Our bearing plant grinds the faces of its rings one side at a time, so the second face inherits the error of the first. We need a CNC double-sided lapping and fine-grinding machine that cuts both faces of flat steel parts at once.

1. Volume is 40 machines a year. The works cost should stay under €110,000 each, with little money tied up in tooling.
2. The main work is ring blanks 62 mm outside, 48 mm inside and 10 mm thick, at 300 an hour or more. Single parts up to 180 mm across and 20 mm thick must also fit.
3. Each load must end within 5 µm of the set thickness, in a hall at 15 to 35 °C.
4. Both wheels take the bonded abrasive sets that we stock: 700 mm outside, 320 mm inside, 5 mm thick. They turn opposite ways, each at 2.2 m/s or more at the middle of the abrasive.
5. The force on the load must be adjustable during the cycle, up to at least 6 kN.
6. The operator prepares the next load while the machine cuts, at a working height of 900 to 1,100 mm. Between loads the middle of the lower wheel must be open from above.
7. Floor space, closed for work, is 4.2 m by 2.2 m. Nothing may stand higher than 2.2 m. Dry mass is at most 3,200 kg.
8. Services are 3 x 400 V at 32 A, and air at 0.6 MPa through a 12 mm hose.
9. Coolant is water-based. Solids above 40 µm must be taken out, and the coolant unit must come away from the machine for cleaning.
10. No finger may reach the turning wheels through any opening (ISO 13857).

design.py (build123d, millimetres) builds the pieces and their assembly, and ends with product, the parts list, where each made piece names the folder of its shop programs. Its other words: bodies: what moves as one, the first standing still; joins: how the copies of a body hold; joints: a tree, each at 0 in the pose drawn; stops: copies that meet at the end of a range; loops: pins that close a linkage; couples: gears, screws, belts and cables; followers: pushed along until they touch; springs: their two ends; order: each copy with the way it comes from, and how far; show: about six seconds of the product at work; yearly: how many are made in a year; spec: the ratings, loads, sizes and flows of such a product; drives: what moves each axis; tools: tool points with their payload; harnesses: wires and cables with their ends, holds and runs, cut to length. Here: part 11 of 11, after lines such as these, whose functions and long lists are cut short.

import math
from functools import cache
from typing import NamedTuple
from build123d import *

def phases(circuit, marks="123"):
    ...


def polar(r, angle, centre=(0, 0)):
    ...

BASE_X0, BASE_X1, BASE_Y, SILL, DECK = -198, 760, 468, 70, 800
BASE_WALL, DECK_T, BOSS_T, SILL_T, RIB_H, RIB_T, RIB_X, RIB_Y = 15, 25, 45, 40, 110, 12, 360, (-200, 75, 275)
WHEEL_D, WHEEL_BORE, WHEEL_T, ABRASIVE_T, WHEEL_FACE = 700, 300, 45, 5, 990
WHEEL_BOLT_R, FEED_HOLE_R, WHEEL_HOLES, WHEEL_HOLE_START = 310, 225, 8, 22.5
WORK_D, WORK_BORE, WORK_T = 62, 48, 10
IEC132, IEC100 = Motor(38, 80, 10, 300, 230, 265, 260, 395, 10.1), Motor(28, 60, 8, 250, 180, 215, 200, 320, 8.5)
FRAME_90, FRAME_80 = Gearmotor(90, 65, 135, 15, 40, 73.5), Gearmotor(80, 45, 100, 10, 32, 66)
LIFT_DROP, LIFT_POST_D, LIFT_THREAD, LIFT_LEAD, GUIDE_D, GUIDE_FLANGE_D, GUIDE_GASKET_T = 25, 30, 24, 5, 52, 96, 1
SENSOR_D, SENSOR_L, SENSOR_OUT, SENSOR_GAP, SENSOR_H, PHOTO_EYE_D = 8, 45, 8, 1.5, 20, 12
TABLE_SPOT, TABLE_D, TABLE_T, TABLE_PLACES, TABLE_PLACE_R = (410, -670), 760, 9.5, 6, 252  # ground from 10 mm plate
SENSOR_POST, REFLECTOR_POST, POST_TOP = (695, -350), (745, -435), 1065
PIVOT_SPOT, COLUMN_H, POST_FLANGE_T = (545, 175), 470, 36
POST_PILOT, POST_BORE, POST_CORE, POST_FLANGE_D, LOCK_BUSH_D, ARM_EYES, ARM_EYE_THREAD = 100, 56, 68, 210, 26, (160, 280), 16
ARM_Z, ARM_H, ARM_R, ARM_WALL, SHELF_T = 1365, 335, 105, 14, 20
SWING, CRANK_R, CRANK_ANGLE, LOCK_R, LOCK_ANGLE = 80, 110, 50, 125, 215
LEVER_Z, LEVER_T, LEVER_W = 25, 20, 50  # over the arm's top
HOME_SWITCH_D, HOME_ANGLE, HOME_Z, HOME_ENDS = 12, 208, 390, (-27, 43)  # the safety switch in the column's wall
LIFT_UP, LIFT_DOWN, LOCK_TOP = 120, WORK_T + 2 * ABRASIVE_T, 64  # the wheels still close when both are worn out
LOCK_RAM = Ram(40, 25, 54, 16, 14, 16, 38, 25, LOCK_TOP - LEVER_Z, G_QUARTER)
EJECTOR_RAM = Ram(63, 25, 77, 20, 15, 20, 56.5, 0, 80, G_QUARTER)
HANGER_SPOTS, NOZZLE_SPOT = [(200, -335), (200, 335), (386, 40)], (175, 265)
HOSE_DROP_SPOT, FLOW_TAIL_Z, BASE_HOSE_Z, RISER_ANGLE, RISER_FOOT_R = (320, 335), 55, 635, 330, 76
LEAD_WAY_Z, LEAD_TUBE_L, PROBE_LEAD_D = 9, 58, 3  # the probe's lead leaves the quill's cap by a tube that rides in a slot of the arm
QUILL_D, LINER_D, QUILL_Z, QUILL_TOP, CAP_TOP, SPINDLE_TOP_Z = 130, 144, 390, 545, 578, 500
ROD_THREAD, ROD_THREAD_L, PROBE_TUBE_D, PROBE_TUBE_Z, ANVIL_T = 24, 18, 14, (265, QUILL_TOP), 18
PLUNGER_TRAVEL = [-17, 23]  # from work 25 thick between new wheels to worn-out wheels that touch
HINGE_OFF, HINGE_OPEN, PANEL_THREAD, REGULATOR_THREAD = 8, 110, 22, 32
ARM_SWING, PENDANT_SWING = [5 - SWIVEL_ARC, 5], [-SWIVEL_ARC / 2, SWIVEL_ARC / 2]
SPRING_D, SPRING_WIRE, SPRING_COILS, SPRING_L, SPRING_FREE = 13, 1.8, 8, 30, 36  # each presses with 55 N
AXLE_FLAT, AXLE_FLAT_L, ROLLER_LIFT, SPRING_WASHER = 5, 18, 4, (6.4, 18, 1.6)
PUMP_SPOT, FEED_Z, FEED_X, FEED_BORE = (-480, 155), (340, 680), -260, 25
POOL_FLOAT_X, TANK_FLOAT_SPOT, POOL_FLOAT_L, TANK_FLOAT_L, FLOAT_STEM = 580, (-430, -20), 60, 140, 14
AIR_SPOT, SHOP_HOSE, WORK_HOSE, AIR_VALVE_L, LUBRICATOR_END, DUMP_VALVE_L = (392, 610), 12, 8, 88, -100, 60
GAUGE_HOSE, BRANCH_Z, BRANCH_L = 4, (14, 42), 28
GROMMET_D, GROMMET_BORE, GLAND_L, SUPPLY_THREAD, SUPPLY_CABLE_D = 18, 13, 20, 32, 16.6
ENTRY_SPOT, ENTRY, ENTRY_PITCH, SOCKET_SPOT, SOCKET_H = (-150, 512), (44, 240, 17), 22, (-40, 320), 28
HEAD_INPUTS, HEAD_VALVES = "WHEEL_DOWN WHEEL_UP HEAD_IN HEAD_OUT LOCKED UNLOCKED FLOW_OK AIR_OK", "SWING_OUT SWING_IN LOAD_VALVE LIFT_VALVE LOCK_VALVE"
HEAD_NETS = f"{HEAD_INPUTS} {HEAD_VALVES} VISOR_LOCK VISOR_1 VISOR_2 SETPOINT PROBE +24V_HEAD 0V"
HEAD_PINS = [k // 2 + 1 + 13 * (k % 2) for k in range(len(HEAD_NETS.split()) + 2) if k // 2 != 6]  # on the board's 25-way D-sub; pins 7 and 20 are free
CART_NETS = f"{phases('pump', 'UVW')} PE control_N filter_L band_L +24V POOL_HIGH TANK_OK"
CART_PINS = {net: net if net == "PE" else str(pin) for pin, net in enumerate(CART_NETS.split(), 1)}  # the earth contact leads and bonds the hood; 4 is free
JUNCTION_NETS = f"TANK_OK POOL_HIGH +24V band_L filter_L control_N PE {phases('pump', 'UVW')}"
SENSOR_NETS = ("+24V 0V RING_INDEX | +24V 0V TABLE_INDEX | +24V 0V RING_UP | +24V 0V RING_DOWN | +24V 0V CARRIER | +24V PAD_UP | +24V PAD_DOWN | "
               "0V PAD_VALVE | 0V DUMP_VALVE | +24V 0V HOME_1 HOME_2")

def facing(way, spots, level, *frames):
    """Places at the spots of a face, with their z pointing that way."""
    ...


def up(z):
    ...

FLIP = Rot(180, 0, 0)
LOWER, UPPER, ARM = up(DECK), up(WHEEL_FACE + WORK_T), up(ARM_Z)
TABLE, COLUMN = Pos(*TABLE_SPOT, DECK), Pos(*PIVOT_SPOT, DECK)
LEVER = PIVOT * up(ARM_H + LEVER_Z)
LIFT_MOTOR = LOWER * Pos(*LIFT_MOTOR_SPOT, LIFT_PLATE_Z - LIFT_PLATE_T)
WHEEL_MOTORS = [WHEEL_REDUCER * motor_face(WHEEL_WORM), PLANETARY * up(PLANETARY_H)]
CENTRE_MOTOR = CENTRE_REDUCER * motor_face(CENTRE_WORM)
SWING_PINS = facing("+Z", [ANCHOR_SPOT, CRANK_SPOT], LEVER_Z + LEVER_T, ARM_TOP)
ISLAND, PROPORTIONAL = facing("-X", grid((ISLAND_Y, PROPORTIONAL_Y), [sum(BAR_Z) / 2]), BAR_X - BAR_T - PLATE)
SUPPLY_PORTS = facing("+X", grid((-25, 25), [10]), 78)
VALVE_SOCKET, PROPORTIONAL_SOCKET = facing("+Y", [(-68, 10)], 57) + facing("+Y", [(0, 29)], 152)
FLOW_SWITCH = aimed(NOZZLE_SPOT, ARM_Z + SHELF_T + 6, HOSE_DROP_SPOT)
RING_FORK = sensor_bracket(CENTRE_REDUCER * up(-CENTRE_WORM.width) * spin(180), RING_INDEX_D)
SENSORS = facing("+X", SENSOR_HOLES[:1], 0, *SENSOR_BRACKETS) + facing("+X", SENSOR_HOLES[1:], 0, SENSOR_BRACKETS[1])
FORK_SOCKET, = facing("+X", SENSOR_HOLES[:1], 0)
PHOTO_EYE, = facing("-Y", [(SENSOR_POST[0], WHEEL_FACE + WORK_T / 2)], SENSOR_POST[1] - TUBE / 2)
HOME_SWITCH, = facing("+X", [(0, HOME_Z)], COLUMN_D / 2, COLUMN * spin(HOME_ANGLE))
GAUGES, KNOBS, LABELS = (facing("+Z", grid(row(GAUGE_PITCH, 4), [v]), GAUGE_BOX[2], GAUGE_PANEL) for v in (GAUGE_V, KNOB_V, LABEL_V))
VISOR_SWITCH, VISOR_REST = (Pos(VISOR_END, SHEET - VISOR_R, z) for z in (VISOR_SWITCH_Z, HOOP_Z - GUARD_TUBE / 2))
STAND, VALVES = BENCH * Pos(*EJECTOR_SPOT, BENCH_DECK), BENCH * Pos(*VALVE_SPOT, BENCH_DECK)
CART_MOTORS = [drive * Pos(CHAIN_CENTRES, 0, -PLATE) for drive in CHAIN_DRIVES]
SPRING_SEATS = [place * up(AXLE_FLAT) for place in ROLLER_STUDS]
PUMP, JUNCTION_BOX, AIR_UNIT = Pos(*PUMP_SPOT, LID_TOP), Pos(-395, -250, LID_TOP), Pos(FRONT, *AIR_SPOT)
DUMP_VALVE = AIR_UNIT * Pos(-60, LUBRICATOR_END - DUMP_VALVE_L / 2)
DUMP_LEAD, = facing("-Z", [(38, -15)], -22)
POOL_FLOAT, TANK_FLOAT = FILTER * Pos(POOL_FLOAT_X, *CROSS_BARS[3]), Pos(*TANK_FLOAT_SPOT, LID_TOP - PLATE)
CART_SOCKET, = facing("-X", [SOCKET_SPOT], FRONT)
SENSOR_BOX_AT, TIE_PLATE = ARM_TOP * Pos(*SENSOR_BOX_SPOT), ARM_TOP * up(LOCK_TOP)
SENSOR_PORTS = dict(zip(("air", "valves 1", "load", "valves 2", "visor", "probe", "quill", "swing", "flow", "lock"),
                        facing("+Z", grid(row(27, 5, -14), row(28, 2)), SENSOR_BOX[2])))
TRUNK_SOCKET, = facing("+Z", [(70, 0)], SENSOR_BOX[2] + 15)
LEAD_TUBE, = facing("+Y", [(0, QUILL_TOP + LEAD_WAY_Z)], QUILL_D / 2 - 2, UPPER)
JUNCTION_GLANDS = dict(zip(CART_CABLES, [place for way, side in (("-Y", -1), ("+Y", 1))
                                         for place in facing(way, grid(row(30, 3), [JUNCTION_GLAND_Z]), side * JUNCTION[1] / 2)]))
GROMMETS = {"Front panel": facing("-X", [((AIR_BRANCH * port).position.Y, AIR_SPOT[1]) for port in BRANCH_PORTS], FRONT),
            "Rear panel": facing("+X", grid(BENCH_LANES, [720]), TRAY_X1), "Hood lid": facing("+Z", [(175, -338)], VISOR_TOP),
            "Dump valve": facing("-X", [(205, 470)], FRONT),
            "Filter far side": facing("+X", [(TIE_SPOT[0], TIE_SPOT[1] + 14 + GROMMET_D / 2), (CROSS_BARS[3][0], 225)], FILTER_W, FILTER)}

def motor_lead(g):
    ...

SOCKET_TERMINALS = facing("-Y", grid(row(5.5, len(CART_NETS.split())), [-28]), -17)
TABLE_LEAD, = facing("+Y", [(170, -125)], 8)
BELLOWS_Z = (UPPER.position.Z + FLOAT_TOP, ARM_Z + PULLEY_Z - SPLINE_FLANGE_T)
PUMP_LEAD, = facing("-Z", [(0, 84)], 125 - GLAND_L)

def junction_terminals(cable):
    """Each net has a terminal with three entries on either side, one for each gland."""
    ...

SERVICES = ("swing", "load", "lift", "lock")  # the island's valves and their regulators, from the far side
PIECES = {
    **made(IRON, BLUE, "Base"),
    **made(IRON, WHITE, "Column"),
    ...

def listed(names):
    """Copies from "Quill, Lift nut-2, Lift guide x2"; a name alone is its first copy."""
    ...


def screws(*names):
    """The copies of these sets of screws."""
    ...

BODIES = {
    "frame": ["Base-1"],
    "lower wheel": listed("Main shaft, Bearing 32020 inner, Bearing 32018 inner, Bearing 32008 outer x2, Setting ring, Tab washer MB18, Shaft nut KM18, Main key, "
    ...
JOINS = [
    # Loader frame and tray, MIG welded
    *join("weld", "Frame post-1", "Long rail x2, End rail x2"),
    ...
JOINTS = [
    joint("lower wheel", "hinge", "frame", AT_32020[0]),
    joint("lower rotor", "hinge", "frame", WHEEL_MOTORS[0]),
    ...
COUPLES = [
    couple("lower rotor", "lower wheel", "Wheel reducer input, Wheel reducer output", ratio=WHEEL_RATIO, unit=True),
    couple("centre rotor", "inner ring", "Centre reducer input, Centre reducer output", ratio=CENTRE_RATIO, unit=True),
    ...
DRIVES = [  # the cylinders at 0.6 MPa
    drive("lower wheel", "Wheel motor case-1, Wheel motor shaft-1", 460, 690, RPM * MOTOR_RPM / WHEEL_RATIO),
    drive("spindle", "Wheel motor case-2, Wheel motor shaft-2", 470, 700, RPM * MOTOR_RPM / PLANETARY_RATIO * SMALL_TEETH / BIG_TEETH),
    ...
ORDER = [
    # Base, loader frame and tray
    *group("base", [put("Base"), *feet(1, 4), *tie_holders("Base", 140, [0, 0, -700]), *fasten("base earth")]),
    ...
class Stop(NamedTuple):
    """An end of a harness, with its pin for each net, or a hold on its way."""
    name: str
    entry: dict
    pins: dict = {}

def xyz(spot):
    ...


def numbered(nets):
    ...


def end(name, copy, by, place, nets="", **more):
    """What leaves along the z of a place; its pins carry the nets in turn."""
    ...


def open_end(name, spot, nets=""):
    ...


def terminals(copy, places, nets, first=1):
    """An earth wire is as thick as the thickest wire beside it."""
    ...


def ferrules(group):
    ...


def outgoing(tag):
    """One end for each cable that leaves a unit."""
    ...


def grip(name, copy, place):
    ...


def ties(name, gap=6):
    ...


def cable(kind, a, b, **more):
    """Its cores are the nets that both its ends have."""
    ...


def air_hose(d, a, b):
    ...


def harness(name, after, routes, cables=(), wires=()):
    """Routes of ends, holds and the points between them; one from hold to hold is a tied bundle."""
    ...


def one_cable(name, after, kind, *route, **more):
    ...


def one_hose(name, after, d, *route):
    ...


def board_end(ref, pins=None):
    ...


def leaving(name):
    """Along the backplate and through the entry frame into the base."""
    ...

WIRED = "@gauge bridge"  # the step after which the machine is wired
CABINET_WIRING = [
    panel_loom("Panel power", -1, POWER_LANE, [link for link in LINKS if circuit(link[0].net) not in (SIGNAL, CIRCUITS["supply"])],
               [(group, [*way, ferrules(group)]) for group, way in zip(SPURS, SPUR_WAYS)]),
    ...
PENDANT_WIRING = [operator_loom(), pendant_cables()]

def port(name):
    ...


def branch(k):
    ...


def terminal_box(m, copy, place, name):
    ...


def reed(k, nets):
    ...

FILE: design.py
def sensor_cables():
    panel, nets = outgoing("X5"), SENSOR_NETS.split("|")
    tie, *_, entry = leaving("sensors")
    (lift_rib,), (near_rib,), deck = ties("lift rib"), ties("near rib"), ties("deck sensors")
    ring_index, table_index, raised, lowered = (
        end(f"switch {k + 1}", copy, "M8 3", place * up(SENSOR_OUT - SENSOR_L) * FLIP, nets[k], keyed="numbered sleeves")
        for k, (copy, place) in enumerate(zip(listed("Fork sensor, Proximity switch x3"), (RING_FORK * FORK_SOCKET, *SENSORS))))
    carrier = end("carrier", "Carrier sensor", "lead", PHOTO_EYE * up(-22) * FLIP, nets[4])
    pad_up, pad_down, valves = reed(7, nets[5]), reed(8, nets[6]), end("valves", "Valve block-1", "M12 5", VALVES * VALVE_SOCKET, "- - " + nets[7])
    loader = Stop("loader", {"at": [570, -500, 598], "along": [0, -1, 0]})
    dump = end("dump", "Dump valve", "lead", DUMP_VALVE * DUMP_LEAD, nets[8])
    home = end("home", "Home switch", "M12 4", HOME_SWITCH * up(HOME_ENDS[0]) * FLIP, "{0} {2} {1} {3}".format(*nets[9].split()), exit=[0, 0, -1],
               after="Home switch-1")  # its cord is plugged in from the column's open top
    ends = ring_index, table_index, raised, lowered, carrier, pad_up, pad_down, valves, dump, home
    return harness("Sensor cables", WIRED, [
        *[[stop, tie] for stop in panel], leaving("sensors"),
        [entry, (700, -90, 605), (690, 75, 645), *ties("far rib"), (620, 345, 650), lift_rib],
        [lift_rib, (150, 280, 655), (30, 255, 683), raised], [lift_rib, (150, 295, 645), (30, 265, 660), lowered],
        [lift_rib, (100, 325, 630), (-130, 295, 610), *ties("ring high"), (-170, 280, 220), *ties("ring low"), (-170, 40, 172), ring_index],
        [*ties("ring high"), (-162, 275, 460), (-150, 225, 455), GROMMETS["Dump valve"][0], (-232, 220, 490), dump],
        [entry, (640, -40, 590), (490, 10, 635), *ties("home rib"), (490, 150, 680), (503, 185, 760), (495, 190, 850), (490, 155, 1050), home],
        [entry, (690, -125, 600), (642, -145, 645), near_rib], [near_rib, (680, -325, 675), (*SENSOR_POST, 755), (*SENSOR_POST, 900), (695, -334, 975), carrier],
        [near_rib, (585, -400, 605), loader], [loader, (565, -630, 635), table_index],
        [loader, (610, -565, 680), *ties("loader sensors"), GROMMETS["Rear panel"][1], *deck],
        [deck[-1], (2030, -590, 750), (2035, -630, 825), pad_up], [deck[-1], (2045, -600, 740), (2045, -645, 805), pad_down], [deck[-1], (2140, -570, 710), valves]],
        [cable(f"{len(a.pins)}x0.25 cable", a, b) for a, b in zip(panel, ends)])


CART_FEED, LIFT_FEED, TABLE_FEED = outgoing("X2")
CART_CONTACTS = [t._replace(pin=CART_PINS[t.net]) for t in terminals("Cart socket-1", [CART_SOCKET * place for place in SOCKET_TERMINALS], CART_NETS)]
BASE_WIRING = [
    one_cable("Lower motor cable", WIRED, "4x2.5 screened robot cable", *outgoing("U1"), *leaving("lower"), (610, -75, 440),
              *terminal_box(IEC132, "Wheel motor case-1", WHEEL_MOTORS[0], "lower")),
    one_cable("Centre motor cable", WIRED, "4x1.5 screened cable", *outgoing("U2"), *leaving("centre"), (590, -215, 350),
              *terminal_box(IEC100, "Centre motor case-1", CENTRE_MOTOR, "centre")),
    one_cable("Lift motor cable", WIRED, "4x1 cable", LIFT_FEED, *leaving("lift"), (480, -90, 560), (345, -65, 600),
              end("motor", "Lift motor", "lead", LIFT_MOTOR * motor_lead(FRAME_90), " ".join(LIFT_FEED.pins))),
    one_cable("Table motor cable", WIRED, "4x1 cable", TABLE_FEED, *leaving("table"), (660, -105, 580), (595, -130, 640), *ties("table rib"), (535, -460, 590),
              (575, -600, 675), end("motor", "Table gearmotor", "lead", TABLE * TABLE_LEAD, " ".join(TABLE_FEED.pins))),
    one_cable("Cart socket cable", WIRED, "10x1 cable", CART_FEED, *leaving("cart"), (660, -260, 400), (590, -420, 190), *ties("cart side"), (-130, -370, 150),
              *ties("cart front"), ferrules(CART_CONTACTS)),
    sensor_cables(),
    one_hose("Shop air", WIRED, SHOP_HOSE, port("inlet"), (-260, 595, 560), (-260, 615, 400), (-260, 635, 90), open_end("shop", (-260, 760, 6))),
    one_hose("Bench air", WIRED, WORK_HOSE, branch(1), GROMMETS["Front panel"][1], (-140, 145, 620), *ties("bench front"), (-100, -290, 645), *ties("bench rib"),
             (480, -380, 620), (500, -470, 605), (540, -540, 690), (620, -500, 735), *ties("loader air"), GROMMETS["Rear panel"][0], *ties("deck air"),
             (2430, -620, 712), port("bench supply")),
    one_hose("Ejector down", "@ejector", WORK_HOSE, port("pad down"), (2190, -860, 745), (2090, -825, 800), (2070, -810, 890), (1980, -770, 880), port("ejector front")),
    one_hose("Ejector up", "@ejector", WORK_HOSE, port("pad up"), (2150, -845, 716), (1900, -840, 725), (1845, -800, 765), (1940, -760, 800), port("ejector rear")),
]


# The head
def through_post(deck, foot, top):
    """Up the column and beside the riser through the post, at these angles round it; the swing twists all of this length."""
    r, bottom, crown = (POST_BORE + FEED_BORE) / 4, DECK + COLUMN_H - 30, LEVER.position.Z + LEVER_T
    levels = [(42, deck, DECK - BOSS_T), (34, (deck + foot) / 2, (DECK + bottom) / 2),
              *[(r, foot + (top - foot) * k / 4, bottom + (crown - bottom) * k / 4) for k in range(5)], (42, top, crown + 45)]
    return [(*polar(radius, angle, PIVOT_SPOT), z) for radius, angle, z in levels]


def box_port(name, nets, **more):
    return end(f"port {name}", "Sensor box", f"M12 {len(nets.split())}", SENSOR_BOX_AT * SENSOR_PORTS[name], nets, keyed="numbered sleeves", **more)


def sensor_nets(first, second="-", third=""):
    """The pins of an M12 plug, IEC 60947-5-2."""
    return f"+24V_HEAD {second} 0V {first} {third}"


def head_sensor(name, key, copy, by, place, signals, *route):
    nets = sensor_nets(*signals.split())
    return one_cable(name, WIRED, f"{len(numbered(nets))}x0.25 cable", end("unit", copy, by, place, nets, keyed="numbered sleeves"), *route, box_port(key, nets))


def reed_pair(name, k, first_way, second_way):
    """Both switches of a cylinder share one plug."""
    front, rear = HEAD_INPUTS.split()[k - 1:k + 1]
    plug, ends = box_port(name, sensor_nets(front, rear)), [reed(k, f"+24V_HEAD {front}"), reed(k + 1, f"+24V_HEAD {rear}")]
    return harness(f"{name.title()} switches", WIRED, [[stop, *way, plug] for stop, way in zip(ends, (first_way, second_way))],
                   [cable("2x0.14 cable", stop, plug) for stop in ends])


def island_cables():
    nets, (tie,) = HEAD_VALVES.split(), ties("tab valves")
    island = end("island", "Valve island-1", "M12 8", ISLAND * VALVE_SOCKET, f"{HEAD_VALVES} - 0V")
    plugs = [box_port(f"valves {k + 1}", sensor_nets(*nets[3 * k:3 * k + 3])) for k in range(2)]
    return harness("Valve cables", WIRED, [[island, tie], *[[tie, (-80, 285, z - 25), (25, 205, z), plug] for plug, z in zip(plugs, (1815, 1835))]],
                   [cable(f"{len(plug.pins) - 1}x0.25 cable", island, plug) for plug in plugs])


def hose_pair(name, tie, first, second):
    """Two hoses that share a tie; each is a port, the points to the tie, the points beyond it and a port."""
    routes = [route for a, before, beyond, b in (first, second) for route in ([port(a), *before, *ties(tie)], [*ties(tie), *beyond, port(b)])]
    return harness(name, WIRED, routes, [air_hose(WORK_HOSE, port(a), port(b)) for a, *_, b in (first, second)])


def head_air():
    """The supply goes along the arm together with the lock cylinder's two hoses."""
    (arm,), (lock,), (bar,) = ties("arm air"), ties("pivot lock"), ties("cover bar")
    return harness("Head air", WIRED, [
        [branch(0), GROMMETS["Front panel"][0], (60, 200, 605), (240, 130, 625), *ties("air rib"), (480, 130, 670), *through_post(235, 205, 240),
         (510, 60, 1815), (485, -5, 1790), *ties("pivot air"), arm],
        [port("lock front"), (485, 30, 1775), lock], [port("lock rear"), (488, 28, 1805), lock], [lock, arm],
        [arm, (150, -10, 1745), (70, -115, 1765), (-60, -125, 1770), (-124, -110, 1715), bar],
        [bar, (-135, -85, 1585), (-148, 10, 1560), port("head supply")],
        [bar, (-135, -150, 1520), (-165, -235, 1430), port("lock out")],
        [bar, (-160, -90, 1590), (-195, 20, 1620), (-190, 130, 1675), (-140, 190, 1660), port("lock back")]],
        [air_hose(WORK_HOSE, branch(0), port("head supply")), air_hose(WORK_HOSE, port("lock out"), port("lock rear")),
         air_hose(WORK_HOSE, port("lock back"), port("lock front"))])


HEAD_WIRING = [
    one_cable("Upper motor cable", WIRED, "4x2.5 screened robot cable", *outgoing("U3"), *leaving("upper"), (610, -100, 510), (555, -10, 620), *ties("upper rib"),
              *through_post(45, 110, 235), (555, 60, 1820), (510, -28, 1790), *ties("pivot motor"), *ties("arm motor"), (160, -40, 1730), (115, -70, 1810),
              (109, -140, 1865), *terminal_box(IEC132, "Wheel motor case-2", WHEEL_MOTORS[1], "upper")),
    one_cable("Head cable", WIRED, "20x0.34 screened robot cable", board_end("J1", dict(zip(HEAD_NETS.split(), map(str, HEAD_PINS)))), *leaving("head"),
              (630, -70, 615), *ties("head rib"), (595, 170, 680), *through_post(20, 50, 130), (450, 177, 1800), *ties("pivot trunk"),
              end("box", "Sensor box", "M23 26", SENSOR_BOX_AT * TRUNK_SOCKET, HEAD_NETS, exit=[1, 0, 0], row=[0, 1, 0], fitted_in_place=True)),
    reed_pair("quill", 1, [(105, 30, 1790), (135, 120, 1820)], [(115, 40, 1885), (138, 130, 1840)]),
    reed_pair("swing", 3, [(300, 195, 1790), (170, 195, 1835)], [(165, 200, 1790), (145, 198, 1825)]),
    reed_pair("lock", 5, [(350, 85, 1800), (195, 172, 1840)], [(350, 75, 1815), (195, 167, 1852)]),
    head_sensor("Flow switch cable", "flow", "Flow switch", "M12 4", FLOW_SWITCH * up(FLOW_TAIL_Z + 77), "FLOW_OK",
                (215, 245, 1620), (232, 215, 1695), *ties("arm flow"), (225, 110, 1750), (180, 125, 1825)),
    head_sensor("Pressure switch cable", "air", "Valve island", "M12 4", ISLAND * SUPPLY_PORTS[0] * up(60), "AIR_OK",
                (-135, 35, 1535), (-128, 50, 1620), *ties("tab air"), (-90, 95, 1790), (20, 140, 1820)),
    head_sensor("Load valve cable", "load", "Proportional valve", "M12 4", PROPORTIONAL * PROPORTIONAL_SOCKET, "SETPOINT", (-100, 120, 1815), (40, 140, 1840)),
    head_sensor("Visor switch cable", "visor", "Visor switch", "lead", facing("+Y", [(40, 0)], 22, VISOR_SWITCH)[0], "VISOR_1 VISOR_2 VISOR_LOCK",
                *ties("hood"), (130, -370, 1215), (170, -342, 1222), GROMMETS["Hood lid"][0], (140, -335, 1350), (138, -315, 1395), *ties("shelf visor"),
                (100, -170, 1420), (85, -105, 1550), (90, -100, 1690), *ties("arm visor"), (110, 60, 1750), (112, 115, 1815)),
    one_cable("Probe cable", WIRED, "3x0.08 screened robot cable", end("probe", "Thickness probe", "lead", UPPER * up(PROBE_TUBE_Z[0] + 10), sensor_nets("PROBE")),
              UPPER * up(QUILL_TOP - 5), LEAD_TUBE * up(-48), LEAD_TUBE, grip("gland", "Probe gland", LEAD_TUBE * up(LEAD_TUBE_L + 5)), (-20, 215, 1550),
              (-90, 215, 1590), *ties("tab probe", PROBE_LEAD_D), (-70, 180, 1820), (70, 180, 1855),
              box_port("probe", sensor_nets("PROBE"), fitted_in_place=True), d=PROBE_LEAD_D),
    island_cables(),
    head_air(),
    hose_pair("Swing hoses", "tab swing", ("swing out", [(-185, 228, 1450), (-192, 245, 1540), (-170, 262, 1630)], [(-70, 262, 1840), (80, 259, 1885)], "swing rear"),
              ("swing back", [], [(-70, 275, 1860), (130, 275, 1905), (320, 259, 1880)], "swing front")),
    hose_pair("Load hoses", "tab load", ("proportional out", [(-146, 215, 1625)], [(-112, 195, 1810), (-70, 105, 1895)], "load rear"),
              ("lift out", [(-180, -70, 1460), (-198, 60, 1520), (-200, 170, 1600), (-165, 225, 1650)], [(-115, 190, 1775), (-65, 105, 1780)], "load front")),
    *[one_hose(f"{name.title()} feed", WIRED, WORK_HOSE, port(f"{name} valve"), *way, port(f"{name} in")) for name, way in zip(SERVICES, (
        [(-135, 285, 1410), (-170, 260, 1395)], [(-128, 235, 1390), (-140, 160, 1370), (-170, 100, 1405)],
        [(-128, 205, 1415), (-132, 50, 1405), (-160, -55, 1412)], [(-128, 170, 1437), (-130, 0, 1440), (-140, -180, 1425)]))],
    one_hose("Load pressure", WIRED, WORK_HOSE, port("load out"), (-175, 55, 1455), (-175, 15, 1540), (-155, 25, 1590), port("proportional in")),
    one_hose("Pilot air", WIRED, WORK_HOSE, port("pilot supply"), (-135, 162, 1700), (-118, 148, 1752), (-62, 120, 1772), port("pilot")),
    *[one_hose(f"{name.title()} gauge", "Gauge fitting-8", GAUGE_HOSE, port(f"{name} tap"), gauge * Pos(0, -55, -45), gauge * Pos(0, -20, -66), port(f"{name} gauge"))
      for name, gauge in zip(SERVICES, GAUGES)],
]


def cart_cable(name, kind, copy, by, place, nets, *route, pins=None, **more):
    start = end(name, copy, by, place, nets, **more)
    box = [t for t in terminals("Junction box-1", [JUNCTION_BOX * spot for spot in junction_terminals(name)], JUNCTION_NETS) if t.net in nets.split()]
    return one_cable(f"Cart {name} cable", "Wide washer-1", kind, start._replace(pins=pins or start.pins), *route,
                     grip("gland", "Junction box", JUNCTION_BOX * JUNCTION_GLANDS[name] * up(GLAND_L / 2)), ferrules(box))


CART_WIRING = [
    cart_cable("feed", "10x1 cable", "Cart socket", "heavy-duty", CART_SOCKET * up(SOCKET_H), CART_NETS, (-365, -65, 320), pins=CART_PINS, amps=16, mm2=1),
    cart_cable("pump", "4x1 cable", "Coolant pump", "lead", PUMP * PUMP_LEAD, phases("pump", "UVW") + " PE", (-450, 262, 320), (-375, 210, 294), *ties("lid pump")),
    cart_cable("tank", "2x0.25 cable", "Tank float switch", "lead", TANK_FLOAT * up(FLOAT_STEM), "+24V TANK_OK", (-430, -50, 335)),
    cart_cable("pool", "2x0.75 cable", "Pool float switch", "lead", POOL_FLOAT * up(FLOAT_STEM), "+24V POOL_HIGH",
               GROMMETS["Filter far side"][1], (-420, -430, 470), (-397, -420, 360)),
    cart_cable("band", "3x0.75 cable", "Cart motor-1", "lead", CART_MOTORS[0] * motor_lead(FRAME_80), "band_L control_N PE", (-1045, -785, 530), (-1080, -770, 475),
               *ties("filter side"), (-1060, -380, 500), *ties("tie rod"), GROMMETS["Filter far side"][0], (-440, -370, 510), (-435, -410, 370)),
    cart_cable("drum", "3x0.75 cable", "Cart motor-2", "lead", CART_MOTORS[1] * motor_lead(FRAME_80), "filter_L control_N PE",
               (-632, -780, 610), (-635, -830, 535), (-570, -878, 497), (-450, -840, 490), (-400, -680, 320), *ties("lid drum")),
]
HARNESSES = CABINET_WIRING + PENDANT_WIRING + BASE_WIRING + HEAD_WIRING + CART_WIRING

# Supplies: 3 x 400 V, 32 A by the supply cable, isolator and Q1; 230 V, 3 A from T1 and Q3; 24 V, 3 A from G1 and Q4, its 0 V earthed; shop air at 0.6 MPa.
# Behind contactor K1: the lower, centre and upper motor (11, 5 and 11 A) on inverters U1 to U3 and their own cables; table (0.5 A) on K2; pump (0.8 A) on K3.
# On 230 V: both fans; and behind safety relay K7 the ring lift (K4, K5), the drum (K6) and the band (K8, worked by the pool's 24 V float).
# The visor switch's two channels pass the emergency stop to K7, and the bumper's cable reaches it by X4; the reset button works through K1's mirror contact.
# K7 at once takes the supply from all the controller's outputs (SAFE_24V) and from the dump valve: the air is vented, the holding valve traps the
# air under the load piston, and the swing valve's closed centre and the oil check halt the swing.
# The inverters brake; 2 s later K7 drops K1 and their torque (two STO channels each, with their common on 0 V).
# K7 keeps the visor locked until 15 s after the torque is off.
# With the home switch open (head swung out) both wheels are without torque, and the inner ring turns only while the jog button is held.
# Head cable, by the interface board: six reed switches, flow, pressure and visor switch, visor lock, five valve coils, load valve and probe.
# Sensor cables, by X5: the ring's fork sensor, the table's index switch, two lift switches, carrier sensor, home switch, dump valve, and the ejector's switches and valve.
# Cart cable, by X2: pump, drum, band and both floats.
# Pendant cables, by X4: buttons, selector, emergency stop and touch screen.
product = {
    "name": "CNC double-sided lapping machine",
    "yearly": 40,
    "pieces": PIECES,
    "bodies": BODIES,
    "joins": JOINS,
    "joints": JOINTS,

    "stops": [{"joint": name, "at": at, "between": listed(between)} for name, at, between in (
        ("outer ring", 0, "Lift stop, Nut plate"), ("outer ring", -LIFT_DROP, "Outer pin ring, Lift guide"),
        ("quill", -WORK_T, "Abrasive layer-2, Abrasive layer-1"), ("quill", LIFT_UP, "Load rod, Load cylinder"),
        *[("probe", end, "Probe plunger, Thickness probe") for end in PLUNGER_TRAVEL],
        ("lock pin", 0, "Lock pin, Lock cylinder"), ("lock pin", LOCK_RAM.stroke, "Lock pin, Lock cylinder"),
        ("ejector", 0, "Ejector rod, Ejector cylinder"), ("ejector", EJECTOR_RAM.stroke, "Ejector rod, Ejector cylinder"),
        ("swing", 0, screws("swing stop")[0] + ", Swing lever"), ("visor", 0, "Visor magnet, Visor switch"),
        ("door 1", 0, "Cabinet door-1, Door seal"), ("door 2", 0, "Cabinet door-2, Door seal"),
        ("roller lift", 0, "Squeeze roller, Drum shell"), ("roller lift", ROLLER_LIFT, "Stop sleeve-1, Wide washer-1"),
        ("visor", HINGE_OPEN, "Visor, Hinge jib"),
        *[(name, HINGE_OPEN, f"Hinge moving leaf-{k}, Hinge fixed leaf-{k}") for name, k in (("door 1", 3), ("door 2", 5))],
        *[(name, end, f"Arm spigot-{k + 1}, {screws('swivel stops')[k]}")
          for k, (name, span) in enumerate((("pendant arm", ARM_SWING), ("pendant", PENDANT_SWING))) for end in span])],
    "loops": [{"between": ["swing rod", "frame"], "at": list(SWING_PINS[1].position), "axis": [0, 0, 1]}],
    "couples": COUPLES,
    "followers": [{"joint": "probe", "between": ["Probe plunger-1", "Probe anvil-1"], "toward": -1}],
    "springs": [{"copy": "Spindle bellows-1", "from": ["upper wheel", [0, 0, BELLOWS_Z[0]]], "to": ["spindle pulley", [0, 0, BELLOWS_Z[1]]]},
                *[{"copy": f"Roller spring-{k}", "from": ["roller lift", list(seat.position)], "to": ["frame", list((seat * up(SPRING_L)).position)]}
                  for k, seat in enumerate(SPRING_SEATS, 1)]],
    "drives": DRIVES,
    "tools": [{"on": "Abrasive layer-1", "at": [0, 0, WHEEL_FACE], "payload_kg": 35},
              {"on": "Abrasive layer-2", "at": list(UPPER.position), "payload_kg": 0},
              {"on": "Rotary table-1", "at": [*TABLE_SPOT, WHEEL_FACE], "payload_kg": 35}],
    "harnesses": HARNESSES,
    "order": ORDER,
    "show": [
        {"move": {"lower wheel": 360, "spindle": -360, "inner ring": 272, "drum": 60, "band": -60}, "seconds": 2, "steady": True},
        {"move": {"quill": LIFT_UP, "lock pin": LOCK_RAM.stroke}, "seconds": 1},
        {"move": {"swing": SWING}, "seconds": 1.5},
        {"move": {"inner ring": 544, "lower wheel": 450}, "seconds": 1.5},
        {"move": {"outer ring": -LIFT_DROP, "table": 120, "ejector": EJECTOR_RAM.stroke}, "seconds": 1},
    ],
    "spec": {"grams": 2800000, "volts": 400, "watts": 14000, "rpm": 104, "bar": 6, "range_c": [15, 35],
             "wetted": listed("Abrasive layer x2, Coolant ring floor, Tray floor, Tank trough, Drum shell"), "meets": ["water-based coolant"],
             "mates": [["Air valve-1", "G1/2"], ["Feed elbow-1", "G1"], ["Lower flange-1", f"PCD {2 * FEED_HOLE_R}"], ["Upper flange-1", f"PCD {2 * WHEEL_BOLT_R}"]],
             "flows": [{"of": "water-based coolant", "bar": 1, "in": xyz(PUMP * up(-180)), "out": [*NOZZLE_SPOT, ARM_Z - 70], "bore": 14}],
             "loads": [{"on": "Abrasive layer-1", "newtons": 6700, "way": [0, 0, -1], "at": [0, 0, WHEEL_FACE]}]},
}
